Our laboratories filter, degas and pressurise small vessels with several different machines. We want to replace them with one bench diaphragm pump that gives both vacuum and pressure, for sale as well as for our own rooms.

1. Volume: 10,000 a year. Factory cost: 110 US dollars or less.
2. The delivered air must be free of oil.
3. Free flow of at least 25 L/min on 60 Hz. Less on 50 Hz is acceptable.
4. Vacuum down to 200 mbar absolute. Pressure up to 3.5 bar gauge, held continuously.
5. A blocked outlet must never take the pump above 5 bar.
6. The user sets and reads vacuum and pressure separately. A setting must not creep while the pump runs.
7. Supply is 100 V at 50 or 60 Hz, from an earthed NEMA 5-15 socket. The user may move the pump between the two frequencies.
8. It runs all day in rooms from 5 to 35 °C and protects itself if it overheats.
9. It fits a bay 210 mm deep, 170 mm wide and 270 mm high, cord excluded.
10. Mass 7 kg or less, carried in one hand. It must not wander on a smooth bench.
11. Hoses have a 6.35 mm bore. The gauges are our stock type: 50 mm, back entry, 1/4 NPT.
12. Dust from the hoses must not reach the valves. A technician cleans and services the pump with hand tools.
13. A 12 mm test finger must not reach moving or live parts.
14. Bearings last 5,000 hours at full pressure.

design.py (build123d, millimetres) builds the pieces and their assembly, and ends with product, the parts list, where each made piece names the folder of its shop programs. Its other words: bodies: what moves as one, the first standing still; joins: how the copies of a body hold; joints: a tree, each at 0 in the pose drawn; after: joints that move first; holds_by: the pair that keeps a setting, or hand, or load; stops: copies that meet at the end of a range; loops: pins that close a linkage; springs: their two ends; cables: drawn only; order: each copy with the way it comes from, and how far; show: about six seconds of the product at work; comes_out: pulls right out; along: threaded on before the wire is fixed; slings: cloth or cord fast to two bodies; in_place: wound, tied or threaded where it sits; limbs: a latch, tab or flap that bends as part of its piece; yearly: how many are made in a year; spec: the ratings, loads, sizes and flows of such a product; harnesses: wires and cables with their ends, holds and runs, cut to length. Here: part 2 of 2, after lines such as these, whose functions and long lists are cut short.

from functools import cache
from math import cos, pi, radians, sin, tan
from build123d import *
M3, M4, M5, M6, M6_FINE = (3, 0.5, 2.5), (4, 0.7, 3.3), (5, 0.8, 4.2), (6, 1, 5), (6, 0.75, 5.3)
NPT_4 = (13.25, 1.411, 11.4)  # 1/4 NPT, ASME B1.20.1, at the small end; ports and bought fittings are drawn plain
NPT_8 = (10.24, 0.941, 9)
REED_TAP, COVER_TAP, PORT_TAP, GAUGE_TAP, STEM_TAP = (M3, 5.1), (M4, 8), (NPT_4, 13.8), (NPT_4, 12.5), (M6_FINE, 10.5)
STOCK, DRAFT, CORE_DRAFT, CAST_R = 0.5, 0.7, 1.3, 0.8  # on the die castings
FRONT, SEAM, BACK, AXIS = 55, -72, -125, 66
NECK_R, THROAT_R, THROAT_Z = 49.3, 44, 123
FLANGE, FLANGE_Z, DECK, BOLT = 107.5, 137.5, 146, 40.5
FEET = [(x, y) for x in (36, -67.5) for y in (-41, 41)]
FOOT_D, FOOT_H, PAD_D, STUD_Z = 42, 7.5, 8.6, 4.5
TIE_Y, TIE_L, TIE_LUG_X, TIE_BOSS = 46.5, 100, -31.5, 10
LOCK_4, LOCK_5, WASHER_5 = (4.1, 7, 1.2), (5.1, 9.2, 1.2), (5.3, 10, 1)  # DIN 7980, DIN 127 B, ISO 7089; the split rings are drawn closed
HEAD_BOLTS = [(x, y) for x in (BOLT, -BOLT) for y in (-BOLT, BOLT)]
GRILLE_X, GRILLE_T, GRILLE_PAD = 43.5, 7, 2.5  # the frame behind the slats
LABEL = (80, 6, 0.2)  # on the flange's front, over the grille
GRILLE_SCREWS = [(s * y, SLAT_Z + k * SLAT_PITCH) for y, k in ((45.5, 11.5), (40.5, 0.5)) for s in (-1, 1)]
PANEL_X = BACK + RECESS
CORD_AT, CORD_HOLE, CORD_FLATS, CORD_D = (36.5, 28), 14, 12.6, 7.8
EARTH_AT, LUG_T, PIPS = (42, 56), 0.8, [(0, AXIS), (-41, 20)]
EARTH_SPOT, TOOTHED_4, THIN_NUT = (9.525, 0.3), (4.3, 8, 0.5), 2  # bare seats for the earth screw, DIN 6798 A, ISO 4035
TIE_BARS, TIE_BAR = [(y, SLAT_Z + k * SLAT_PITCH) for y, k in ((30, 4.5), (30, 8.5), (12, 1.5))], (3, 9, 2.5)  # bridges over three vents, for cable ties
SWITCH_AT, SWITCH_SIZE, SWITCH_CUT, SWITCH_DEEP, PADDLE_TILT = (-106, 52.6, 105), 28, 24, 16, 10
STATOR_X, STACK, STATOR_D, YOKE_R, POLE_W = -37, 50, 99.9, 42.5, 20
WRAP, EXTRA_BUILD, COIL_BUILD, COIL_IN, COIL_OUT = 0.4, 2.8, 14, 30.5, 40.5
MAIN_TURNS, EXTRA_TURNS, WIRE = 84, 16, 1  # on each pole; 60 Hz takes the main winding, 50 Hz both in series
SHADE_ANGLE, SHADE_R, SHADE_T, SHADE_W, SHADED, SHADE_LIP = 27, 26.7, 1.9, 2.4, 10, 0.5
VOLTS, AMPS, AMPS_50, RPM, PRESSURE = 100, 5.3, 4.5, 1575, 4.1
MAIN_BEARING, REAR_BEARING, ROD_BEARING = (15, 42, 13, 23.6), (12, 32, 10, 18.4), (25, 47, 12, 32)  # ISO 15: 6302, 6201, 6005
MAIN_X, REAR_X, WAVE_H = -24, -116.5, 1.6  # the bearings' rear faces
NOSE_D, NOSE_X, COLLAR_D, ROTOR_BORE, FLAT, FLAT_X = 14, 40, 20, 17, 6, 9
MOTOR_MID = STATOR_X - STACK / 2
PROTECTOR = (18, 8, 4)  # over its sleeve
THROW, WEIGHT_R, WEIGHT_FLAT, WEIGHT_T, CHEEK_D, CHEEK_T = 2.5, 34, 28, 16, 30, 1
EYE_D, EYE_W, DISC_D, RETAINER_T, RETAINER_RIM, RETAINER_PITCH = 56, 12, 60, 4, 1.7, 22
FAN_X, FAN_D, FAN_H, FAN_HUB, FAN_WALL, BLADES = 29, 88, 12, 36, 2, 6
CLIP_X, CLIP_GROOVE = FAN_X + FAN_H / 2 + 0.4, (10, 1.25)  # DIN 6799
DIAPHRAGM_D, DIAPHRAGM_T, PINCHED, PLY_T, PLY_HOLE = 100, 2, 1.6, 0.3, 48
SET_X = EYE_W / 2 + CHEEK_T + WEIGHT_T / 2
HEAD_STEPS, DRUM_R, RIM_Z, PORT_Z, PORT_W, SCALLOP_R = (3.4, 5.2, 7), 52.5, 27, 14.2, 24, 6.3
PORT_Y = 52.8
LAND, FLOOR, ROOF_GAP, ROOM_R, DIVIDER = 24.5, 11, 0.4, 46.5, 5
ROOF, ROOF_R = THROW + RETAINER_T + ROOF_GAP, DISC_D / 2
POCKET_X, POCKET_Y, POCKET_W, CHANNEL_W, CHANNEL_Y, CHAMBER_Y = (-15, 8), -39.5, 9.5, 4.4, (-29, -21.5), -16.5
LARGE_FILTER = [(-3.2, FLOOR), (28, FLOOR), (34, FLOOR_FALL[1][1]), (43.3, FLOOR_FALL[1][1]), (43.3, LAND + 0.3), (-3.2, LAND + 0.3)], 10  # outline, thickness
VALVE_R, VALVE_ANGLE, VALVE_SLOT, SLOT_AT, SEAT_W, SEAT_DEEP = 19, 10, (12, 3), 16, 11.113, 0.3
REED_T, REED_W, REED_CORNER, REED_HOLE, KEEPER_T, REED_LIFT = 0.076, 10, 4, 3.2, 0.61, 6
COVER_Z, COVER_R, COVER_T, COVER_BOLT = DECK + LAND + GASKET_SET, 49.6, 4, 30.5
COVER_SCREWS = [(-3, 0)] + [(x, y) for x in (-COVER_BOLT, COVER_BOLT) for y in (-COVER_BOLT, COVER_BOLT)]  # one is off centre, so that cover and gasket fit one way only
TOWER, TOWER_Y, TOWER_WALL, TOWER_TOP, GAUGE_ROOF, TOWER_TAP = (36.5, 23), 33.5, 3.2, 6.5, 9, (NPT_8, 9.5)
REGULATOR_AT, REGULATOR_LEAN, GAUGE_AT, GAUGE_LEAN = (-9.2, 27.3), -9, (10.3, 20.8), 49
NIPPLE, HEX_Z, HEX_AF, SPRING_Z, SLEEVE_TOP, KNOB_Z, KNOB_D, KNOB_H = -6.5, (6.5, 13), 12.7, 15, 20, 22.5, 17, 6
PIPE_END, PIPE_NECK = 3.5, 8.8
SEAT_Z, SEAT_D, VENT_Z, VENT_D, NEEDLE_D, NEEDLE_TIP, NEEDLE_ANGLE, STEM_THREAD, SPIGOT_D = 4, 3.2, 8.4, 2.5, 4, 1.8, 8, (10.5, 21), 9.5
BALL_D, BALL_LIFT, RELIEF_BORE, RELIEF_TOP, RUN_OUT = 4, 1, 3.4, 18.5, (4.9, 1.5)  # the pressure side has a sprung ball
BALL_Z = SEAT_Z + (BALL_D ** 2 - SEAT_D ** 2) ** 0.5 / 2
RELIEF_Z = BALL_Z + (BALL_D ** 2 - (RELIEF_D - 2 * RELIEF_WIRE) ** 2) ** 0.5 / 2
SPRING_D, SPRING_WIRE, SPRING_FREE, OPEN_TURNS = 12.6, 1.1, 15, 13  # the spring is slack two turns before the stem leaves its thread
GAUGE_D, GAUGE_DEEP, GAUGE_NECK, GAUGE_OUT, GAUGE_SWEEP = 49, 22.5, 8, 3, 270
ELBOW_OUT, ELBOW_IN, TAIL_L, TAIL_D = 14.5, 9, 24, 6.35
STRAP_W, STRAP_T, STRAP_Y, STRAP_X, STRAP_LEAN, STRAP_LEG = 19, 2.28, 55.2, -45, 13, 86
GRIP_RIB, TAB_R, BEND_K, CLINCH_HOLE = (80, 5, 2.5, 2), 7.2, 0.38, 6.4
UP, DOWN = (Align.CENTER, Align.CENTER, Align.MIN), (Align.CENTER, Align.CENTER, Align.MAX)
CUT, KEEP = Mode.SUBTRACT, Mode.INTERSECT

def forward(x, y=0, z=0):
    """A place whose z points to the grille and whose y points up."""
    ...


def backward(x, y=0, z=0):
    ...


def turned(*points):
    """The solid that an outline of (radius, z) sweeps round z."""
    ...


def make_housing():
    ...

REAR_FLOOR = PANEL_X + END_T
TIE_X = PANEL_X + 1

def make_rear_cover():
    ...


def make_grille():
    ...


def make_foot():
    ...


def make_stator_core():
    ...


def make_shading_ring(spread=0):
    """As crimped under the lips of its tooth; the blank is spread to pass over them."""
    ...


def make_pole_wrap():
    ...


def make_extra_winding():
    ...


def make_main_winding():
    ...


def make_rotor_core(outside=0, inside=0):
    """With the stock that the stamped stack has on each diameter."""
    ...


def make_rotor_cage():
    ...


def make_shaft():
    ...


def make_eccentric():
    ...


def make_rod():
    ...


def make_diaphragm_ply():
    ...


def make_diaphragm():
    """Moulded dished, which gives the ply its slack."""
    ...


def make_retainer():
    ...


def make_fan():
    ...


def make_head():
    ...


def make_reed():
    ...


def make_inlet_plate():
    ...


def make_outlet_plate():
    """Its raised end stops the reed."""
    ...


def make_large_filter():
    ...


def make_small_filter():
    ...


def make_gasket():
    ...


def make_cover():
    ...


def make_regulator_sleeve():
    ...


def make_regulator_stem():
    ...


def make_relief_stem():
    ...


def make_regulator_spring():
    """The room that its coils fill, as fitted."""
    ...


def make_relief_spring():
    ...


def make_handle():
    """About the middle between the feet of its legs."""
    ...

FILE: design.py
# Bought parts

def screw(d, length, head, socket=0, cross=0):
    """head: its outline from the shank up."""
    with BuildPart() as part:
        add(turned((0, -length), (0.38 * d, -length), (d / 2, 0.12 * d - length), *head, (0, head[-1][1])))
        if socket or cross:
            with BuildSketch(Plane.XY.offset(head[-1][1])):
                if socket:
                    RegularPolygon(socket / 2, 6, major_radius=False)
                else:
                    Rectangle(cross, 0.8)
                    Rectangle(0.8, cross)
            extrude(amount=-0.45 * d, mode=CUT)
    return part.part


def cap_screw(d, length):
    r, key = {4: (3.5, 3), 5: (4.25, 4)}[d]
    return screw(d, length, [(d / 2, 0), (r, 0), (r, 0.9 * d), (r - 0.4, d)], socket=key)


def hexagon(high, flats=7):
    with BuildPart() as part:
        with BuildSketch():
            RegularPolygon(flats / 2, 6, major_radius=False)
        extrude(amount=high)
    return part.part


def hex_screw(length):
    with BuildPart() as part:
        add(hexagon(2.8))
        add(screw(4, length, [(2, 0)]))
    return part.part


def make_foot_stud():
    return screw(4, 8, [(2, 0), (5, 0), (5, 1.2)])


def make_nut(high=3.2):
    with BuildPart() as nut:
        add(hexagon(high))
        Hole(M4[0] / 2)
    return nut.part


def make_clinch_nut():
    return turned((M5[0] / 2, -0.9), (CLINCH_HOLE / 2, -0.9), (CLINCH_HOLE / 2, 0), (4.35, 0), (4.35, 2), (M5[0] / 2, 2))


def make_fan_clip():
    with BuildPart() as clip:
        add(ring(CLIP_GROOVE[0], 20, 1.2))
        Box(20, 8.4, 1.2, align=(Align.MIN, Align.CENTER, Align.MIN), mode=CUT)
    return clip.part


def ring(bore, outside, high):
    return turned((bore / 2, 0), (outside / 2, 0), (outside / 2, high), (bore / 2, high))


def inner_ring(bore, outside, wide, race):
    r, mid = race / 2, wide / 2
    return turned((bore / 2, 0), (r, 0), (r, mid - 2), (r + 1.2, mid - 2), (r + 1.2, mid + 2), (r, mid + 2), (r, wide), (bore / 2, wide))


def outer_ring(bore, outside, wide, race):
    r, mid = race / 2 + 0.25, wide / 2
    return turned((outside / 2, 0), (r, 0), (r, mid - 2.03), (r + 1, mid - 2.03), (r + 1, mid + 2.03), (r, mid + 2.03), (r, wide), (outside / 2, wide))


def make_wave_washer():
    wave = (WAVE_H - 0.4) / 2
    rims = [Edge.make_spline([(r * cos(k * pi / 18), r * sin(k * pi / 18), wave + wave * cos(k * pi / 6)) for k in range(36)], periodic=True) for r in (13.2, 15.8)]
    with BuildPart() as washer:
        extrude(Face.make_surface_from_curves(*rims), 0.4, dir=(0, 0, 1))
    return washer.part


DIAL_Z = GAUGE_NECK + GAUGE_DEEP - 5


def make_gauge_socket():
    with BuildPart() as socket:
        Box(14, 14, GAUGE_NECK, align=UP)
        Cylinder(NPT_4[0] / 2, GAUGE_OUT + GAUGE_ROOF, align=DOWN)
        Cylinder(0.5, GAUGE_OUT + GAUGE_ROOF, align=DOWN, mode=CUT)  # the orifice steadies the pointer
    return socket.part


def make_gauge_case():
    r, top = GAUGE_D / 2, GAUGE_NECK + GAUGE_DEEP
    with BuildPart() as case:
        add(turned((0, GAUGE_NECK), (r, GAUGE_NECK), (r, top), (r - 1, top), (r - 1, DIAL_Z), (0, DIAL_Z)))
        fillet(case.edges().filter_by(GeomType.CIRCLE).sort_by(Axis.Z)[0], 2.5)
    return case.part


def make_gauge_lens():
    r, top = GAUGE_D / 2, GAUGE_NECK + GAUGE_DEEP
    return turned((0, top + 0.8), (r - 2.5, top), (r - 2.5, top - 3), (r - 1, top - 3), (r - 1, top), (r, top), (r - 0.6, top + 1.2), (r - 3, top + 1.6), (0, top + 2))


def make_gauge_dial():
    with BuildPart() as dial:
        with BuildSketch(Plane.XY.offset(DIAL_Z)):
            Circle(GAUGE_D / 2 - 1.1)
            for count, long, wide in ((51, 2, 0.3), (11, 4, 0.7)):
                with PolarLocations(GAUGE_D / 2 - 5 - long / 2, count, -45, GAUGE_SWEEP, endpoint=True):
                    Rectangle(long, wide, mode=CUT)
        extrude(amount=0.5)
    return dial.part


def make_gauge_pointer():
    with BuildPart() as pointer:
        with BuildSketch(Plane.XY.offset(DIAL_Z + 0.7)):
            Circle(2.5)
            Polygon((-1.3, -7), (1.3, -7), (0.2, 19), (-0.2, 19), align=None)
        extrude(amount=0.5)
    return pointer.part


def make_elbow():
    r, tail = NPT_4[0] / 2, TAIL_D / 2
    with BuildPart() as elbow:
        with Locations((0, 0, ELBOW_OUT)):
            Box(9, 14, 10)
        chamfer(elbow.edges().filter_by(Axis.Y), 1.8)
        add(turned((0, -ELBOW_IN), (r - 0.8, -ELBOW_IN), (r, 0.8 - ELBOW_IN), (r, 1), (4.4, 3.5), (4.4, ELBOW_OUT), (0, ELBOW_OUT)))
        Cylinder(4, ELBOW_IN, align=DOWN, mode=CUT)
        with Locations(Location((0, 0, ELBOW_OUT), (0, 90, 0))):
            barbs = [p for k in (3, 2, 1) for p in ((tail, TAIL_L - 4 * k), (tail + 0.3, TAIL_L - 4 * k))]
            add(turned((0, 0), (tail, 0), *barbs, (tail, TAIL_L), (0, TAIL_L)))
            Cylinder(2.2, TAIL_L, align=UP, mode=CUT)
        Cylinder(2.25, ELBOW_OUT + 2.5, align=UP, mode=CUT)
    return elbow.part


SWITCH_TABS = (-7.5, 0, 7.5)


def make_switch_body():
    half = SWITCH_CUT / 2
    with BuildPart() as body:
        Box(SWITCH_SIZE, SWITCH_SIZE, 2, align=UP)
        chamfer(body.faces().sort_by(Axis.Z)[-1].edges(), 0.5)
        Box(SWITCH_CUT, SWITCH_CUT, SWITCH_DEEP, align=DOWN)
        with BuildSketch(Plane.YZ):  # snap wedges
            Polygon((half, -2), (half, -10), (half + 0.8, -3.2), align=None)
            mirror(about=Plane.YZ)
        extrude(amount=5, both=True)
        Box(21.4, 21.4, 12, mode=CUT)
        with Locations(*[(0, y, -SWITCH_DEEP) for y in SWITCH_TABS]):
            Box(6.3, 0.8, 8, align=DOWN)
    return body.part


def make_switch_paddle():
    with BuildPart() as paddle:
        with BuildSketch(Plane.YZ) as side:
            Polygon((-9.5, -3), (9.5, -3), (10.4, 0), (5, 1.5), (1.6, 8.5), (-1.6, 8.5), (-5, 1.5), (-10.4, 0), align=None)
            fillet(side.vertices().group_by(Axis.Y)[-1], 1)
        extrude(amount=10.6, both=True)
    return paddle.part


def make_bushing():
    r = CORD_HOLE / 2
    with BuildPart() as bushing:
        add(turned((0, -10.8), (r - 0.9, -10.8), (r + 0.5, -3.1), (r - 0.1, -3.1), (r - 0.1, 0), (0, 0)))
        Box(2 * CORD_HOLE, CORD_FLATS - 0.2, 30, mode=KEEP)
        Cylinder(r + 1.5, 7.2, align=UP)
        fillet(bushing.edges().sort_by(Axis.Z)[-1], 2)
        Box(2 * CORD_HOLE, CORD_FLATS + 2.4, 30, mode=KEEP)
        Hole(CORD_D / 2)
    return bushing.part


def sleeved(size):
    with BuildPart() as can:
        Box(*size, align=UP)
        fillet(can.edges().filter_by(Axis.X), 1)
    return can.part


# Mains plug, NEMA 5-15P
PLUG_PITCH = 12.7  # from blade to blade
PLUG_BLADE = 6.35  # width of the live blade
PLUG_NEUTRAL = 6.35  # width of the neutral blade
PLUG_THICK = 1.52  # blade thickness
PLUG_LONG = 17.5  # length of the blades
PLUG_PIN = 4.75  # earth pin's diameter (0 = no earth)
PLUG_PIN_Y = 11.89  # earth pin below the blades
PLUG_PIN_LONG = 20.6  # length of the earth pin
PLUG_W = 26  # body's width
PLUG_D = 27  # body's depth
PLUG_OFF = 5.2  # body's middle below the blades
PLUG_BODY = 26  # length of the body
PLUG_RELIEF = 20  # length of the ribbed bend relief
PLUG_CW = 7.8  # cord's width
PLUG_CD = 7.8  # cord's thickness


def make_plug_body():
    with BuildPart() as body:
        with BuildSketch():
            with Locations((0, -PLUG_OFF)):
                RectangleRounded(PLUG_W, PLUG_D, min(PLUG_W, PLUG_D) * 0.3)
        extrude(amount=5)
        with BuildSketch(Plane.XY.offset(5)):
            with Locations((0, -PLUG_OFF)):
                RectangleRounded(PLUG_W, PLUG_D, min(PLUG_W, PLUG_D) * 0.3)
        with BuildSketch(Plane.XY.offset(PLUG_BODY)):
            with Locations((0, -PLUG_OFF)):
                RectangleRounded(PLUG_CW + 7, PLUG_CD + 5, (PLUG_CD + 5) * 0.4)
        loft()  # the grip narrows towards the cord
        for k in range(5):
            with BuildSketch(Plane.XY.offset(PLUG_BODY + (k + 0.4) * PLUG_RELIEF / 5)):
                with Locations((0, -PLUG_OFF)):
                    RectangleRounded(PLUG_CW + 5 - 0.6 * k, PLUG_CD + 4 - 0.5 * k, (PLUG_CD + 4 - 0.5 * k) * 0.45)
            extrude(amount=PLUG_RELIEF / 5 * 0.6)  # ribs of the bend relief
        for wide, high in ((2, PLUG_BODY + PLUG_RELIEF), (0, PLUG_BODY + PLUG_RELIEF + 40)):
            with BuildSketch(Plane.XY.offset(PLUG_BODY - 1)):
                with Locations((0, -PLUG_OFF)):
                    RectangleRounded(PLUG_CW + wide, PLUG_CD + wide, (PLUG_CD + wide) * 0.49)
            extrude(amount=high - PLUG_BODY + 1)
    return body.part


def make_plug_contacts():
    with BuildPart() as contacts:
        for x, wide in ((-PLUG_PITCH / 2, PLUG_NEUTRAL), (PLUG_PITCH / 2, PLUG_BLADE)):
            with BuildSketch(Plane.YZ.offset(x)):
                with Locations((0, -PLUG_LONG / 2)):
                    Rectangle(wide, PLUG_LONG)
                with Locations((0, -11.7)):
                    Circle(1.6, mode=Mode.SUBTRACT)
            extrude(amount=PLUG_THICK / 2, both=True)
        tips = contacts.faces().group_by(Axis.Z)[0].edges()
        chamfer(tips, 0.5)
        if PLUG_PIN:
            with Locations((0, -PLUG_PIN_Y, -PLUG_PIN_LONG / 2)):
                Cylinder(PLUG_PIN / 2, PLUG_PIN_LONG)
            fillet(contacts.faces().sort_by(Axis.Z)[0].edges(), PLUG_PIN * 0.4)  # round nose
    return contacts.part


# Places
STUD = Location((0, 0, STUD_Z), (180, 0, 0))
PORTS = [Location((0, s * PORT_Y, PORT_Z), (-90 * s, 0, 0)) for s in (-1, 1)]  # inlet, outlet
INLET_VALVE = Rot(0, 0, VALVE_ANGLE) * Location((0, 0, ROOF + SEAT_DEEP), (180, 0, 0))
OUTLET_VALVE = Rot(0, 0, VALVE_ANGLE) * Pos(-2 * VALVE_R, 0, FLOOR - SEAT_DEEP)
REGULATOR_SEAT = Location((REGULATOR_AT[0], 0, REGULATOR_AT[1]), (0, REGULATOR_LEAN, 0))
GAUGE_SEAT = Location((GAUGE_AT[0], 0, GAUGE_AT[1]), (0, GAUGE_LEAN, 0))
ON_DECK, CRANK, MOTOR = Pos(0, 0, DECK), forward(0, 0, AXIS), forward(MOTOR_MID, 0, AXIS)
POLES = [Location((MOTOR_MID, 0, AXIS), (90 * k, 0, 0)) for k in range(4)]
SHADES = [pole * Rot(SHADE_ANGLE, 0, 0) * Pos(0, 0, SHADE_R) for pole in POLES]
VALVES = [ON_DECK * INLET_VALVE, ON_DECK * OUTLET_VALVE]
REGULATORS = [Pos(0, y, COVER_Z) * REGULATOR_SEAT * Rot(0, 0, 120) for y in (-TOWER_Y, TOWER_Y)]
GAUGES = [Pos(0, y, COVER_Z) * GAUGE_SEAT * Location((0, 0, GAUGE_OUT), (0, 0, 90)) for y in (-TOWER_Y, TOWER_Y)]
HANDLE = Location((0, 0, FLANGE_Z), (0, DRAFT, 0)) * Pos(STRAP_X, 0, STRAP_T)
SWITCH = Location(SWITCH_AT, (-90, 0, 0))
SET_SCREW = Location((0, WEIGHT_R, SET_X), (-90, 0, 0))
COIL_END, COIL_R = STATOR_X - STACK - WRAP - COIL_BUILD, (COIL_IN + COIL_OUT) / 2
CUT_OUT = POLES[1] * Location((COIL_END - MOTOR_MID, 0, COIL_R), (0, -90, 90))
WASHER_Z = DECK + HEAD_STEPS[-1]
BUSHING = backward(PANEL_X, *CORD_AT)
EARTH, EARTH_HEAD = forward(REAR_FLOOR - EARTH_SPOT[1], *EARTH_AT), backward(PANEL_X + EARTH_SPOT[1], *EARTH_AT)
EARTH_LUG = EARTH * Pos(0, 0, TOOTHED_4[2] + THIN_NUT)
HANK_AT, HANK_R, HANK_TURNS = (-235, 122), 56, 3
PLUG = backward(-45, HANK_AT[1] + HANK_R, PLUG_D / 2 + PLUG_OFF)

if __name__ == "__main__":
    foot, stud, wrap, shade, reed = make_foot(), make_foot_stud(), make_pole_wrap(), make_shading_ring(), make_reed()
    retainer_screw = screw(4, 12, [(2, -2.5), (4.5, 0)], socket=2.5)
    reed_screw = screw(3, 5, [(1.5, 0), (2.85, 0), (2.7, 0.6), (1.3, 1.65)], socket=2)
    cover_screw = screw(4, 12, [(2, -2.7), (4.2, -0.5), (4.2, 0), (2.6, 0.7), (1.2, 1)], cross=4)
    grille_screw = screw(3, 8, [(1.5, 0), (2.8, 0), (2.8, 1.1), (1.6, 2.4)], cross=3)
    assembly = Compound(children=[
        Location() * make_housing(),  # Housing-1
        Location() * make_rear_cover(),  # Rear cover-1
        *[backward(TIE_X, y, AXIS) * ring(*LOCK_4) for y in (-TIE_Y, TIE_Y)],  # Tie lock washer
        *[backward(TIE_X - LOCK_4[2], y, AXIS) * cap_screw(4, TIE_L) for y in (-TIE_Y, TIE_Y)],  # Tie screw
        forward(GRILLE_X) * make_grille(),  # Grille-1
        *[forward(GRILLE_X + GRILLE_PAD, y, z) * grille_screw for y, z in GRILLE_SCREWS],  # Grille screw
        forward(FLANGE / 2 - STOCK, 0, (FLANGE_Z + DECK) / 2) * Box(*LABEL, align=UP),  # Warning label-1
        *[Pos(x, y) * foot for x, y in FEET],  # Suction foot
        *[Pos(x, y) * STUD * stud for x, y in FEET],  # Foot stud
        MOTOR * make_stator_core(),  # Stator core-1
        *[place * shade for place in SHADES],  # Shading ring
        *[place * wrap for place in POLES],  # Pole wrap
        POLES[0] * make_extra_winding(),  # Extra winding-1
        POLES[0] * make_main_winding(),  # Main winding-1
        CUT_OUT * sleeved(PROTECTOR),  # Thermal protector-1
        MOTOR * make_rotor_core(),  # Rotor core-1
        MOTOR * make_rotor_cage(),  # Rotor cage-1
        CRANK * make_shaft(),  # Shaft-1
        forward(MAIN_X, 0, AXIS) * inner_ring(*MAIN_BEARING),  # Main bearing inner-1
        forward(MAIN_X, 0, AXIS) * outer_ring(*MAIN_BEARING),  # Main bearing outer-1
        forward(REAR_X, 0, AXIS) * inner_ring(*REAR_BEARING),  # Rear bearing inner-1
        forward(REAR_X, 0, AXIS) * outer_ring(*REAR_BEARING),  # Rear bearing outer-1
        forward(REAR_X - WAVE_H, 0, AXIS) * make_wave_washer(),  # Wave washer-1
        CRANK * make_eccentric(),  # Eccentric-1
        Pos(SET_X, 0, AXIS + FLAT + 16) * screw(6, 16, [(3, 0)], socket=3),  # Set screw-1
        forward(-EYE_W / 2, 0, AXIS - THROW) * inner_ring(*ROD_BEARING),  # Rod bearing inner-1
        forward(-EYE_W / 2, 0, AXIS - THROW) * outer_ring(*ROD_BEARING),  # Rod bearing outer-1
        forward(0, 0, AXIS - THROW) * make_rod(),  # Connecting rod-1
        forward(FAN_X, 0, AXIS) * make_fan(),  # Fan-1
        forward(CLIP_X, 0, AXIS) * make_fan_clip(),  # Fan clip-1
        Pos(0, 0, DECK - PINCHED) * make_diaphragm(),  # Diaphragm-1
        Pos(0, 0, DECK - PINCHED) * make_diaphragm_ply(),  # Diaphragm ply-1
        Pos(0, 0, DECK - THROW) * make_retainer(),  # Retainer-1
        *[Pos(0, 0, DECK - THROW + RETAINER_T) * place * retainer_screw for place in GridLocations(RETAINER_PITCH, RETAINER_PITCH, 2, 2)],  # Retainer screw
        ON_DECK * make_head(),  # Head-1
        *[place * reed for place in VALVES],  # Reed
        VALVES[0] * Pos(0, 0, REED_T) * make_inlet_plate(),  # Inlet backing plate-1
        VALVES[1] * Pos(0, 0, REED_T) * make_outlet_plate(),  # Outlet backing plate-1
        *[place * Pos(0, 0, REED_T + KEEPER_T) * reed_screw for place in VALVES],  # Reed screw
        *[Pos(x, y, WASHER_Z) * ring(*WASHER_5) for x, y in HEAD_BOLTS],  # Head washer
        *[Pos(x, y, WASHER_Z + WASHER_5[2]) * ring(*LOCK_5) for x, y in HEAD_BOLTS],  # Head lock washer
        *[Pos(x, y, WASHER_Z + WASHER_5[2] + LOCK_5[2]) * cap_screw(5, 16) for x, y in HEAD_BOLTS[:2]],  # Front head screw
        *[Pos(x, y, WASHER_Z + WASHER_5[2] + LOCK_5[2]) * cap_screw(5, 25) for x, y in HEAD_BOLTS[2:]],  # Rear head screw
        *[HANDLE * Location((x - STRAP_X, y, -2 * STRAP_T), (180, 0, 0)) * make_clinch_nut() for x, y in HEAD_BOLTS[2:]],  # Head nut
        HANDLE * make_handle(),  # Handle-1
        *[Rot(0, 0, turn) * Location((0, CHAMBER_Y + LARGE_FILTER[1] + 0.3, DECK), (90, 0, 0)) * make_large_filter() for turn in (0, 180)],  # Large filter
        *[Rot(0, 0, turn) * Location((0, POCKET_Y + POCKET_W / 2, DECK), (90, 0, 0)) * make_small_filter() for turn in (0, 180)],  # Small filter
        Pos(0, 0, DECK + LAND) * make_gasket(),  # Gasket-1
        Pos(0, 0, COVER_Z) * make_cover(),  # Cover-1
        *[Pos(x, y, COVER_Z + COVER_T) * cover_screw for x, y in COVER_SCREWS],  # Cover screw
        *[place * make_regulator_sleeve() for place in REGULATORS],  # Regulator sleeve
        *[place * Pos(0, 0, SPRING_Z) * make_regulator_spring() for place in REGULATORS],  # Regulator spring
        REGULATORS[0] * make_regulator_stem(),  # Regulator stem-1
        REGULATORS[1] * make_relief_stem(),  # Relief stem-1
        REGULATORS[1] * Pos(0, 0, RELIEF_Z) * make_relief_spring(),  # Relief spring-1
        REGULATORS[1] * Pos(0, 0, BALL_Z) * Sphere(BALL_D / 2),  # Relief ball-1
        GAUGES[0] * make_gauge_socket(),  # Vacuum gauge socket-1
        GAUGES[0] * make_gauge_case(),  # Vacuum gauge case-1
        GAUGES[0] * make_gauge_dial(),  # Vacuum gauge dial-1
        GAUGES[0] * make_gauge_lens(),  # Vacuum gauge lens-1
        GAUGES[0] * Rot(0, 0, -GAUGE_SWEEP / 2) * make_gauge_pointer(),  # Vacuum gauge pointer-1
        GAUGES[1] * make_gauge_socket(),  # Pressure gauge socket-1
        GAUGES[1] * make_gauge_case(),  # Pressure gauge case-1
        GAUGES[1] * make_gauge_dial(),  # Pressure gauge dial-1
        GAUGES[1] * make_gauge_lens(),  # Pressure gauge lens-1
        GAUGES[1] * Rot(0, 0, GAUGE_SWEEP / 2) * make_gauge_pointer(),  # Pressure gauge pointer-1
        *[ON_DECK * place * make_elbow() for place in PORTS],  # Hose elbow
        SWITCH * make_switch_body(),  # Switch body-1
        SWITCH * Rot(-PADDLE_TILT, 0, 0) * make_switch_paddle(),  # Switch paddle-1
        BUSHING * make_bushing(),  # Cord bushing-1
        EARTH_HEAD * hex_screw(12),  # Earth screw-1
        EARTH * ring(*TOOTHED_4),  # Earth toothed washer-1
        EARTH * Pos(0, 0, TOOTHED_4[2]) * make_nut(THIN_NUT),  # Earth stud nut-1
        EARTH_LUG * Pos(0, 0, LUG_T) * ring(*LOCK_4),  # Earth lock washer-1
        EARTH_LUG * Pos(0, 0, LUG_T + LOCK_4[2]) * make_nut(),  # Earth nut-1
        PLUG * make_plug_body(),  # Plug body-1
        PLUG * make_plug_contacts(),  # Plug pins-1
    ])


def point(place, x=0, y=0, z=0):
    return list((place * Pos(x, y, z)).position)


def way(place, z=1):
    return list(Plane(place).z_dir * z)


def copies(name, count):
    return [f"{name}-{k + 1}" for k in range(count)]


def made(folder, material, finish, **more):
    return {"folder": folder, "material": material, "finish": finish, **more}


def bought(name, material, finish, grams, **more):
    return {"bought": name, "material": material, "finish": finish, "grams": grams, **more}


def thread(size, male, start, end, place=Location()):
    return {"male": male, "d": size[0], "pitch": size[1], "from": point(place, z=start), "to": point(place, z=end)}


def end(on, by, place, *at, out=1, **more):
    return {"on": on, "by": by, "at": point(place, *at), "out": way(place, out), **more}


def coil_end(name, k, y):
    """Where a lead is welded to an end of that winding, on the rear end turns of pole k."""
    back = STACK / 2 + WRAP + {"Extra": EXTRA_BUILD - WIRE / 2, "Main": COIL_BUILD / 2}[name]
    return end(f"{name} winding-1", "weld", POLES[k], -back, y, COIL_OUT)


def put(names, side, travel):
    return {"put": [names] if isinstance(names, str) else names, "from": side, "travel": travel}


A380, GREY = "aluminium A380", "#8e979b paint"
ABOVE, BELOW, AHEAD, BEHIND = [0, 0, 1], [0, 0, -1], [1, 0, 0], [-1, 0, 0]
SIDES = ("Vacuum", "Pressure")
GAUGE_NAMES = ("back-entry pressure gauge 50, vacuum -1 to 0 bar, 1/4 NPT", "back-entry pressure gauge 50, 0 to 10 bar, 1/4 NPT")
GAUGE_PARTS = {"socket": ("brass", "brass", 20), "case": ("mild steel S235", "black paint", 60), "dial": ("aluminium", "white paint", 3),
               "lens": ("acrylic", "clear", 5), "pointer": ("aluminium", "black paint", 0.2)}
SWITCH_NAME, PLUG_NAME = "snap-in paddle rocker switch 28 x 28, changeover with centre off, 125 V 15 A", "NEMA mains plug 5-15P, 1.8 m cord SJT 18/3, 10 A"
SWEPT = pi / 3 * (THROAT_R ** 2 + THROAT_R * DISC_D / 2 + DISC_D ** 2 / 4) * 2 * THROW  # 22 cm3 a turn
TAILS = [point(ON_DECK * place, TAIL_L - 2, 0, ELBOW_OUT) for place in PORTS]
STEMS = ("Regulator stem-1", "Relief stem-1")
TABS = {name: end("Switch body-1", "spade 6.3", SWITCH, 0, y, -SWITCH_DEEP - 8, out=-1, row=AHEAD) for name, y in zip(("60 Hz", "common", "50 Hz"), SWITCH_TABS)}
LOOM_X, NEUTRAL_AT = REAR_FLOOR + TIE_BAR[2] + 2.6, [-88, 14, 120]
CORES = [("L", "common", "black", AMPS), ("N", "neutral", "white", AMPS), ("PE", "earth", "green", 0)]
CORD_PATH = [[-165, 28, 15], *[[x, y, CORD_D / 2] for x, y in ((-210, -15), (-260, -25), (-315, 10), (-335, 65), (-315, 115))],
             *[point(Pos(*HANK_AT) * Rot(0, 0, 135 - 45 * k), HANK_R, 0, CORD_D * (0.5 + k / 7.5)) for k in range(8 * HANK_TURNS + 2)]]

product = {
    "name": "Diaphragm vacuum and pressure pump",
    "yearly": 10000,
    "pieces": {
        "Housing": made("housing", A380, GREY),
        "Rear cover": made("rear_cover", A380, GREY),
        "Grille": made("grille", "PC-ABS V0", "black plastic"),
        "Suction foot": made("foot", "rubber NR", "#3a3633 rubber"),
        "Stator core": made("stator_core", "electrical steel M400-50A", "steel"),
        "Shading ring": made("shading_ring", "copper ETP", "copper", set=True),
        "Pole wrap": made("pole_wrap", "insulation winding", "white plastic"),
        "Main winding": made("main_winding", "copper winding", "copper"),
        "Extra winding": made("extra_winding", "copper winding", "copper"),
        "Rotor core": made("rotor_core", "electrical steel M400-50A", "steel"),
        "Rotor cage": made("rotor_cage", "aluminium A356", "aluminium"),
        "Shaft": made("shaft", "steel C45", "bright steel"),
        "Eccentric": made("eccentric", "sintered steel", "steel"),
        "Connecting rod": made("rod", A380, "aluminium"),
        "Fan": made("fan", "PA6", "white plastic"),
        "Diaphragm": made("diaphragm", "rubber CR", "black rubber"),  # 70 Shore A
        "Diaphragm ply": made("diaphragm_ply", "fabric", "white fabric"),  # nylon; it carries the pressure
        "Retainer": made("retainer", A380, "aluminium"),
        "Head": made("head", A380, GREY),
        "Reed": made("reed", "stainless spring steel 301", "stainless steel", flexible=True),
        "Inlet backing plate": made("inlet_plate", "stainless steel 304", "stainless steel"),
        "Outlet backing plate": made("outlet_plate", "stainless steel 304", "stainless steel"),
        "Handle": made("handle", "structural steel S355", "black paint"),
        "Large filter": made("large_filter", "foam", "dark grey open-cell foam"),
        "Small filter": made("small_filter", "foam", "dark grey open-cell foam"),
        "Gasket": made("gasket", "rubber CR", "black rubber"),  # 60 Shore A
        "Cover": made("cover", A380, GREY, threads=[thread(NPT_8, False, 0, -TOWER_TOP, Pos(0, y) * REGULATOR_SEAT) for y in (-TOWER_Y, TOWER_Y)]),
        "Regulator sleeve": made("regulator_sleeve", "brass C360", "nickel", threads=[thread(NPT_8, True, NIPPLE, PIPE_END), thread(M6_FINE, False, SLEEVE_TOP, SLEEVE_TOP - STEM_TAP[1])]),
        "Regulator stem": made("regulator_stem", "brass C360", "nickel", threads=[thread(M6_FINE, True, *STEM_THREAD)]),
        "Regulator spring": made("regulator_spring", "stainless steel 304", "stainless steel"),
        "Relief stem": made("relief_stem", "brass C360", "nickel", threads=[thread(M6_FINE, True, STEM_THREAD[0], SLEEVE_TOP - RUN_OUT[1])]),
        "Relief spring": made("relief_spring", "stainless steel 304", "stainless steel"),
        "Relief ball": {"bought": f"BALL {BALL_D}", "finish": "stainless steel"},
        "Tie screw": bought(f"thread-forming socket screw DIN 7500 E, M4 x {TIE_L}", "steel", "zinc steel", 10.5, threads=[thread((M4[0], -M4[1]), True, 20 - TIE_L, -TIE_L)]),
        "Grille screw": bought("thread-forming pan head screw DIN 7500 C, M3 x 8", "steel", "zinc steel", 0.8, threads=[thread((M3[0], -M3[1]), True, 0, -8)]),
        "Warning label": bought("self-adhesive polyester label 80 x 6, PULL PLUG BEFORE OPENING", "PET", "white plastic", 0.1),
        "Foot stud": bought("flat-head stud for rubber mounts M4 x 8, head 10 x 1.2", "steel", "zinc steel", 1.5, threads=[thread(M4, True, 0, -8)]),
        "Set screw": {"bought": "ISO4026 M6x16"},
        "Retainer screw": {"bought": "ISO10642 M4x12"},
        "Reed screw": {"bought": "ISO7380 M3x5"},
        "Head washer": {"bought": "ISO7089 M5"},
        "Head lock washer": bought("spring lock washer M5, DIN 127 B, 5.1 x 9.2 x 1.2", "spring steel", "zinc steel", 0.4),
        "Front head screw": {"bought": "ISO4762 M5x16", "finish": "zinc steel"},
        "Rear head screw": {"bought": "ISO4762 M5x25", "finish": "zinc steel"},
        "Head nut": {"bought": "CLINCH M5"},
        **{f"{name} lock washer": bought("spring lock washer M4, DIN 7980, square section, 4.1 x 7 x 1.2", "spring steel", "zinc steel", 0.2) for name in ("Tie", "Earth")},
        "Fan clip": {"bought": "DIN6799 10"},
        "Earth screw": {"bought": "ISO4017 M4x12"},
        "Earth toothed washer": bought("serrated lock washer M4, DIN 6798 A, 4.3 x 8 x 0.5", "spring steel", "zinc steel", 0.1),
        "Earth stud nut": {"bought": "ISO4035 M4"},
        "Earth nut": {"bought": "ISO4032 M4"},
        "Cover screw": bought("raised countersunk screw ISO 7047 M4 x 12, cross recess", "steel", "zinc steel", 1.6, threads=[thread(M4, True, -2.7, -12)]),
        **{f"{name} bearing {part}": {"bought": f"BEARING {size}"} for name, size in (("Main", 6302), ("Rear", 6201), ("Rod", 6005)) for part in ("inner", "outer")},
        "Wave washer": bought("wave spring washer for bearing 6201, 31.6 x 26.4 x 0.4, 50 N", "spring steel", "bright steel", 0.8, flexible=True),
        **{f"{side} gauge {part}": bought(name, *data, threads=[thread(NPT_4, True, 0, -GAUGE_OUT - GAUGE_ROOF)] * (part == "socket"))
           for side, name in zip(SIDES, GAUGE_NAMES) for part, data in GAUGE_PARTS.items()},
        "Hose elbow": bought("elbow hose barb fitting 1/4 NPT, hose 6.35 mm, nickel-plated brass", "brass", "nickel", 26, threads=[thread(NPT_4, True, 1, -ELBOW_IN)]),
        "Switch body": bought(SWITCH_NAME, "pa66", "black plastic", 12),
        "Switch paddle": bought(SWITCH_NAME, "pa66", "black plastic", 3),
        "Thermal protector": bought("self-resetting bimetal thermal protector, sleeved, opens at 130 C, 125 V 10 A", "PET", "white plastic", 2),
        "Cord bushing": bought("strain relief bushing, hole 14 x 12.6, round cord 8", "pa6", "grey plastic", 2),
        "Plug body": bought(PLUG_NAME, "pvc", "black plastic", 20),
        "Plug pins": bought(PLUG_NAME, "brass", "brass", 7),
    },
    "bodies": {
        "frame": ["Housing-1"],
        "rotor": ["Shaft-1", "Rotor core-1", "Rotor cage-1", "Main bearing inner-1", "Rear bearing inner-1", "Eccentric-1", "Set screw-1", "Rod bearing inner-1", "Fan-1", "Fan clip-1"],
        "rod": ["Connecting rod-1", "Rod bearing outer-1", "Retainer-1", *copies("Retainer screw", 4)],
        **{f"{side} knob": [stem] for side, stem in zip(SIDES, STEMS)},
        "ball": ["Relief ball-1"],
        **{f"{side} pointer": [f"{side} gauge pointer-1"] for side in SIDES},
        "paddle": ["Switch paddle-1"],
    },
    "joins": [  # set, retainer, reed, cover and foot screws also have thread locker, and the pipe threads sealant
        ["Stator core-1", "Housing-1", "press"], ["Main bearing outer-1", "Housing-1", "glue"],  # the housing is shrunk onto the stator from 130 C
        ["Rotor cage-1", "Rotor core-1", "overmould"], ["Rod bearing inner-1", "Eccentric-1", "press"], ["Rod bearing outer-1", "Connecting rod-1", "glue"],
        *[[name, "Shaft-1", "press"] for name in ("Rotor core-1", "Main bearing inner-1", "Rear bearing inner-1", "Fan-1")],
        *[[name, "Stator core-1", "crimp"] for name in copies("Shading ring", 4)],
        *[[name, other, "glue"] for name in copies("Pole wrap", 4) for other in ("Stator core-1", "Extra winding-1")],  # the wound stator is laced and varnished as one
        ["Main winding-1", "Extra winding-1", "glue"], ["Thermal protector-1", "Main winding-1", "glue"],
        ["Diaphragm-1", "Diaphragm ply-1", "overmould"], *[[name, "Handle-1", "press"] for name in copies("Head nut", 2)],
        *[[*pair, "overmould"] for pair in zip(copies("Suction foot", 4), copies("Foot stud", 4))],
        ["Switch body-1", "Rear cover-1", "snap"], ["Cord bushing-1", "Rear cover-1", "snap"], ["Warning label-1", "Housing-1", "glue"],
        *[[f"{side} gauge lens-1", f"{side} gauge case-1", "press"] for side in SIDES],
    ],
    "joints": [
        {"name": "motor", "type": "hinge", "on": "frame", "moves": "rotor", "at": [0, 0, AXIS], "axis": AHEAD},
        {"name": "big end", "type": "hinge", "on": "rotor", "moves": "rod", "at": [0, 0, AXIS - THROW], "axis": AHEAD},
        *[{"name": f"{side} regulator", "type": "screw", "on": "frame", "moves": f"{side} knob", "at": point(place), "axis": way(place), "pitch": M6_FINE[1],
           "range": [0, 360 * OPEN_TURNS], "comes_out": True, "holds_by": [f"Regulator spring-{k + 1}", STEMS[k]]} for k, (side, place) in enumerate(zip(SIDES, REGULATORS))],
        {"name": "relief", "type": "slide", "on": "frame", "moves": "ball", "at": point(REGULATORS[1], z=BALL_Z), "axis": way(REGULATORS[1]), "range": [0, BALL_LIFT], "holds_by": "load"},
        *[{"name": f"{side} reading", "type": "hinge", "on": "frame", "moves": f"{side} pointer", "at": point(place, z=DIAL_Z), "axis": way(place, turn),
           "range": [0, GAUGE_SWEEP], "holds_by": "load"} for side, place, turn in zip(SIDES, GAUGES, (1, -1))],
        {"name": "selector", "type": "hinge", "on": "frame", "moves": "paddle", "at": SWITCH_AT, "axis": AHEAD, "range": [0, 2 * PADDLE_TILT], "holds_by": ["Switch body-1", "Switch paddle-1"]},  # off at half travel
    ],
    "stops": [*[{"joint": f"{side} regulator", "at": 0, "between": [STEMS[k], f"Regulator sleeve-{k + 1}"]} for k, side in enumerate(SIDES)],
              {"joint": "relief", "at": 0, "between": ["Relief ball-1", "Regulator sleeve-2"]}],
    "loops": [{"between": ["frame", "rod"], "type": "slot", "at": [0, 0, DECK - THROW - PINCHED / 2], "axis": AHEAD, "along": ABOVE}],
    "slings": [[name, "frame", "rod"] for name in ("Diaphragm-1", "Diaphragm ply-1")],  # clamped at rim and middle; it flexes, and the eccentric ends its travel
    # The reeds bend along their length, moved by the air; only the outlet one has a stop
    "limbs": [{"name": name, "of": f"Reed-{k + 1}", "box": [[REED_W / 2, -REED_W, -1], [VALVE_R + REED_W, REED_W, 1]], "at": point(place, REED_W / 2),
               "axis": list(-Plane(place).y_dir), "range": [0, REED_LIFT]} for k, (name, place) in enumerate(zip(("inlet reed", "outlet reed"), VALVES))],
    "springs": [{"copy": "Relief spring-1", "from": ["ball", point(REGULATORS[1], z=RELIEF_Z)], "to": ["Pressure knob", point(REGULATORS[1], z=RELIEF_TOP)]},
                *[{"copy": f"Regulator spring-{k + 1}", "from": ["frame", point(place, z=SPRING_Z)], "to": [f"{side} knob", point(place, z=KNOB_Z)]}
                  for k, (side, place) in enumerate(zip(SIDES, REGULATORS))]],
    "order": [
        {"put": ["Housing-1"]},
        {"group": "stator", "steps": [
            {"put": ["Stator core-1"]},
            *[{"put": [name], "path": [way(place, -10), [-60, 0, 0]]} for name, place in zip(copies("Shading ring", 4), SHADES)],
            *[{"put": names, "in_place": "wound"} for names in (copies("Pole wrap", 4), ["Extra winding-1"], ["Main winding-1"])], put("Thermal protector-1", BEHIND, 10)]},
        put("@stator", BEHIND, 60),
        {"group": "rod", "steps": [{"put": ["Connecting rod-1"]}, put(["Rod bearing inner-1", "Rod bearing outer-1"], AHEAD, 40)]},
        {"group": "crank", "steps": [{"put": ["Eccentric-1"]}, put("Set screw-1", ABOVE, 30), put("@rod", BEHIND, 60)]},
        put("@crank", ABOVE, 120),  # it is held from the open front while the shaft slides in; the set screw is tightened at top centre
        {"group": "rotor", "steps": [{"put": ["Rotor core-1"]}, put("Rotor cage-1", AHEAD, 60), put("Shaft-1", AHEAD, 90),  # the cage is cast in the core
                                     put(["Main bearing inner-1", "Main bearing outer-1"], AHEAD, 65), put(["Rear bearing inner-1", "Rear bearing outer-1"], BEHIND, 15)]},
        put("@rotor", BEHIND, 150),
        {"group": "rear", "steps": [{"put": ["Rear cover-1"]}, put("Earth screw-1", BEHIND, 20), put("Earth toothed washer-1", AHEAD, 50), put("Earth stud nut-1", AHEAD, 50),
                                    put(["Plug body-1", "Plug pins-1"], ABOVE, 30), put("Cord bushing-1", BEHIND, 20),
                                    *[put(name, AHEAD, 50) for name in ("Earth lock washer-1", "Earth nut-1", "Wave washer-1")]]},
        put("@rear", BEHIND, 50), put(copies("Tie lock washer", 2), BEHIND, 10), put(copies("Tie screw", 2), BEHIND, 100),
        put(["Switch body-1", "Switch paddle-1"], [0, 1, 0], 30),  # the leads are drawn out through its window and plugged outside
        {"group": "diaphragm", "steps": [{"put": ["Diaphragm ply-1"]}, put("Diaphragm-1", ABOVE, 10)]},  # moulded round its ply
        put("@diaphragm", ABOVE, 10), put("Retainer-1", ABOVE, 10), put(copies("Retainer screw", 4), ABOVE, 15),
        {"group": "head", "steps": [{"put": ["Head-1"]}, *[put(name, BELOW, 15) for name in ("Reed-1", "Inlet backing plate-1", "Reed screw-1")],
                                    *[put(name, ABOVE, 25) for name in ("Reed-2", "Outlet backing plate-1", "Reed screw-2")]]},
        {"group": "handle", "steps": [{"put": ["Handle-1"]}, put(copies("Head nut", 2), way(HANDLE, -1), 10)]},
        put("@head", ABOVE, 10), put("@handle", BEHIND, 100),
        *[put(copies(name, 4), ABOVE, 25) for name in ("Head washer", "Head lock washer")], put(copies("Front head screw", 2) + copies("Rear head screw", 2), ABOVE, 45),
        put(copies("Large filter", 2) + copies("Small filter", 2), ABOVE, 20), put("Gasket-1", ABOVE, 10), put("Cover-1", ABOVE, 10), put(copies("Cover screw", 5), ABOVE, 40),
        *[put(names, way(REGULATORS[0]), 25) for names in (copies("Regulator sleeve", 2), copies("Regulator spring", 2), "Relief ball-1", "Relief spring-1", list(STEMS))],
        *[put([f"{side} gauge {part}-1" for part in GAUGE_PARTS], way(GAUGES[0]), 30) for side in SIDES],
        *[put(name, way(place), 15) for name, place in zip(copies("Hose elbow", 2), PORTS)],
        put("Fan-1", AHEAD, 40), {"put": ["Fan clip-1"], "path": [[0, -13, 0], [30, 0, 0]]}, put("Grille-1", AHEAD, 20), put(copies("Grille screw", 4), AHEAD, 20), put("Warning label-1", AHEAD, 20),
        *[step for k in range(1, 5) for step in ({"group": f"foot {k}", "steps": [{"put": [f"Foot stud-{k}"]}, put(f"Suction foot-{k}", BELOW, 15)]}, put(f"@foot {k}", BELOW, 10))],  # each is moulded round its stud
    ],

    # Live, selector, then black to the tap (60 Hz) or yellow through the extra winding to the tap (50 Hz); main winding, protector, white, neutral.
    "harnesses": [
        {"name": "Stator leads", "after": "Thermal protector-1",  # the joints and terminals have sleeves
         "ends": {"extra start": coil_end("Extra", 1, 8), "extra finish": coil_end("Extra", 0, 8), "main start": coil_end("Main", 0, -4), "main finish": coil_end("Main", 1, -6),
                  **{f"protector {name}": end("Thermal protector-1", "lead", CUT_OUT, x, 0, PROTECTOR[2]) for name, x in (("in", -6), ("out", 6))},
                  "60 Hz": TABS["60 Hz"], "50 Hz": TABS["50 Hz"], "neutral": {"by": "bullet", "at": NEUTRAL_AT, "out": AHEAD, "mates": "Mains cord.neutral", "after": "Tie screw-1"}},
         "holds": {"side lacing": {"by": "tape", "on": "Main winding-1", "at": [-93, -38.5, 84], "along": [0, 0.45, 0.9]},
                   "top lacing": {"by": "tape", "on": "Main winding-1", "at": [-93, -18, 104.5], "along": [0, 0.9, 0.45]}},
         "runs": [["extra finish", 20, [-92, 2, 113], "main start"],
                  ["main finish", 32, [-102, -47, 60], [-111, -42, 60], "protector in"],
                  ["protector out", 35, [-110, -39, 76], [-100, -43, 76], "side lacing"], ["extra start", 28, "side lacing"],
                  ["side lacing", 30, "top lacing"], ["main start", 20, "top lacing"],
                  ["top lacing", 72, [-98, -10, 116], [-106, -22, 119], [-112, -10, 113], "60 Hz"],
                  ["top lacing", 78, [-102, -10, 108], [-109, -24, 104], [-112, -12, 97], "50 Hz"],
                  ["top lacing", 70, [-94, -11, 113], [-96, -20, 119], [-110, -14, 122], "neutral"]],
         "wires": [["50 Hz", "50 Hz.1", "extra start.1", "AWG20 yellow PTFE", AMPS_50], ["tap", "extra finish.1", "main start.1", "AWG20 black PTFE", AMPS_50],
                   ["tap", "60 Hz.1", "main start.1", "AWG20 black PTFE", AMPS], ["return", "main finish.1", "protector in.1", "AWG20 white PTFE", AMPS],
                   ["N", "protector out.1", "neutral.1", "AWG20 white PTFE", AMPS]]},
        {"name": "Mains cord", "after": "Cord bushing-1",
         "ends": {"plug": end("Plug body-1", "mould", PLUG, 0, -PLUG_OFF, PLUG_BODY + PLUG_RELIEF + 40), "jacket": {"by": "strip", "at": point(BUSHING, z=-14), "along": AHEAD},
                  "common": TABS["common"], "neutral": {"by": "bullet", "at": NEUTRAL_AT, "out": BEHIND, "mates": "Stator leads.neutral", "after": "Tie screw-1"},
                  "earth": {"on": "Earth screw-1", "by": "ring M4", "at": point(EARTH_LUG), "out": [0, -0.3, -0.95], "row": AHEAD}},
         "holds": {"grip": {"by": "Cord bushing-1", "at": point(BUSHING, z=-1.5), "along": AHEAD},
                   **{name: {"tie": "Rear cover-1", "at": [LOOM_X, *at], "along": ABOVE} for name, at in zip(("lower tie", "upper tie", "earth tie"), TIE_BARS)}},
         "runs": [["grip", 1620, *CORD_PATH, "plug"], ["grip", 12.5, "jacket"],
                  ["jacket", 55, [-101, 29, 21], [-110, 17, 18], "earth tie", 44, [-114, 18, 38], [-115, 30, 34], "earth"],  # the earth core lets go last
                  ["jacket", 40, [-101, 37, 35], [-108, 32, 42], "lower tie", 34, "upper tie"],
                  ["upper tie", 72, [-114, 20, 96], [-113, 9, 100], "common"], ["upper tie", 50, [-114, 24, 108], [-112, 16, 118], "neutral"]],
         "cables": [{"kind": "3x0.82 mains cord SJT", "d": CORD_D, "from": "plug", "to": "jacket",
                     "cores": [[net, net, net, colour, amps] for net, _, colour, amps in CORES]}],
         "wires": [[net, f"jacket.{net}", f"{to}.1", f"AWG18 {colour}", amps] for net, to, colour, amps in CORES]},
    ],
    "spec": {
        "size": [None, None, 234], "grams": 5900, "volts": VOLTS, "watts": 300, "rpm": RPM, "swept_litres_a_minute": round(SWEPT * RPM / 1e6),
        "mbar": 150, "bar": PRESSURE, "range_c": [5, 40], "meets": ["air"], "vacuum": ["Head-1", "Cover-1"],
        "wetted": ["Head-1", "Cover-1", "Diaphragm-1", "Retainer-1", "Connecting rod-1", "Gasket-1", "Inlet backing plate-1", "Outlet backing plate-1", *copies("Retainer screw", 4),
                   *[copy for name in ("Reed", "Reed screw", "Large filter", "Small filter", "Regulator sleeve", "Hose elbow") for copy in copies(name, 2)],
                   *STEMS, "Relief ball-1", "Relief spring-1", *[f"{side} gauge socket-1" for side in SIDES]],
        "mates": [*[["Head-1", "1/4 NPT", point(ON_DECK * place), way(place)] for place in PORTS],
                  *[["Cover-1", name, point(Pos(0, y, COVER_Z) * place), way(place)] for name, place in (("1/4 NPT", GAUGE_SEAT), ("1/8 NPT", REGULATOR_SEAT)) for y in (-TOWER_Y, TOWER_Y)]],
        "loads": [{"in": "Head-1", "bar": PRESSURE}, {"joint": "motor", "newton_metres": 3.7}, {"on": "Handle-1", "newtons": 110, "way": ABOVE}],  # the crank's peak; twice the weight
        "flows": [{"of": "air", "bar": PRESSURE, "in": TAILS[0], "out": TAILS[1], "open": {"inlet reed": REED_LIFT, "outlet reed": REED_LIFT}, "shut": {"inlet reed": 0, "outlet reed": 0}},
                  *[{"of": "air", "bar": bar, "in": tail, "out": point(place, 0, 4.5, VENT_Z), "open": {joint: lift}, "shut": {joint: 0}}
                    for (joint, lift, bar), place, tail in zip((("Vacuum regulator", 1440, 1), ("relief", BALL_LIFT, PRESSURE)), REGULATORS, TAILS)]],
    },
    "show": [
        {"move": {"selector": 2 * PADDLE_TILT}, "seconds": 0.5},
        *[{"move": {"motor": 90 * k, "outlet reed": REED_LIFT * (k % 4 == 1), "inlet reed": REED_LIFT * (k % 4 == 3), "Vacuum reading": 19 * k}, "seconds": 0.2, "steady": True} for k in range(1, 13)],
        *[{"move": {"motor": 1080 + 90 * k, "outlet reed": REED_LIFT * (k % 4 == 1), "inlet reed": REED_LIFT * (k % 4 == 3),
                    "Vacuum regulator": 120 * k, "Vacuum reading": 228 - 17 * k, "Pressure reading": 9 * k}, "seconds": 0.2, "steady": True} for k in range(1, 13)],
        {"move": {"motor": 2520, "Pressure regulator": 1800, "relief": 0.2, "Pressure reading": 55}, "seconds": 0.8, "steady": True},
    ],
}
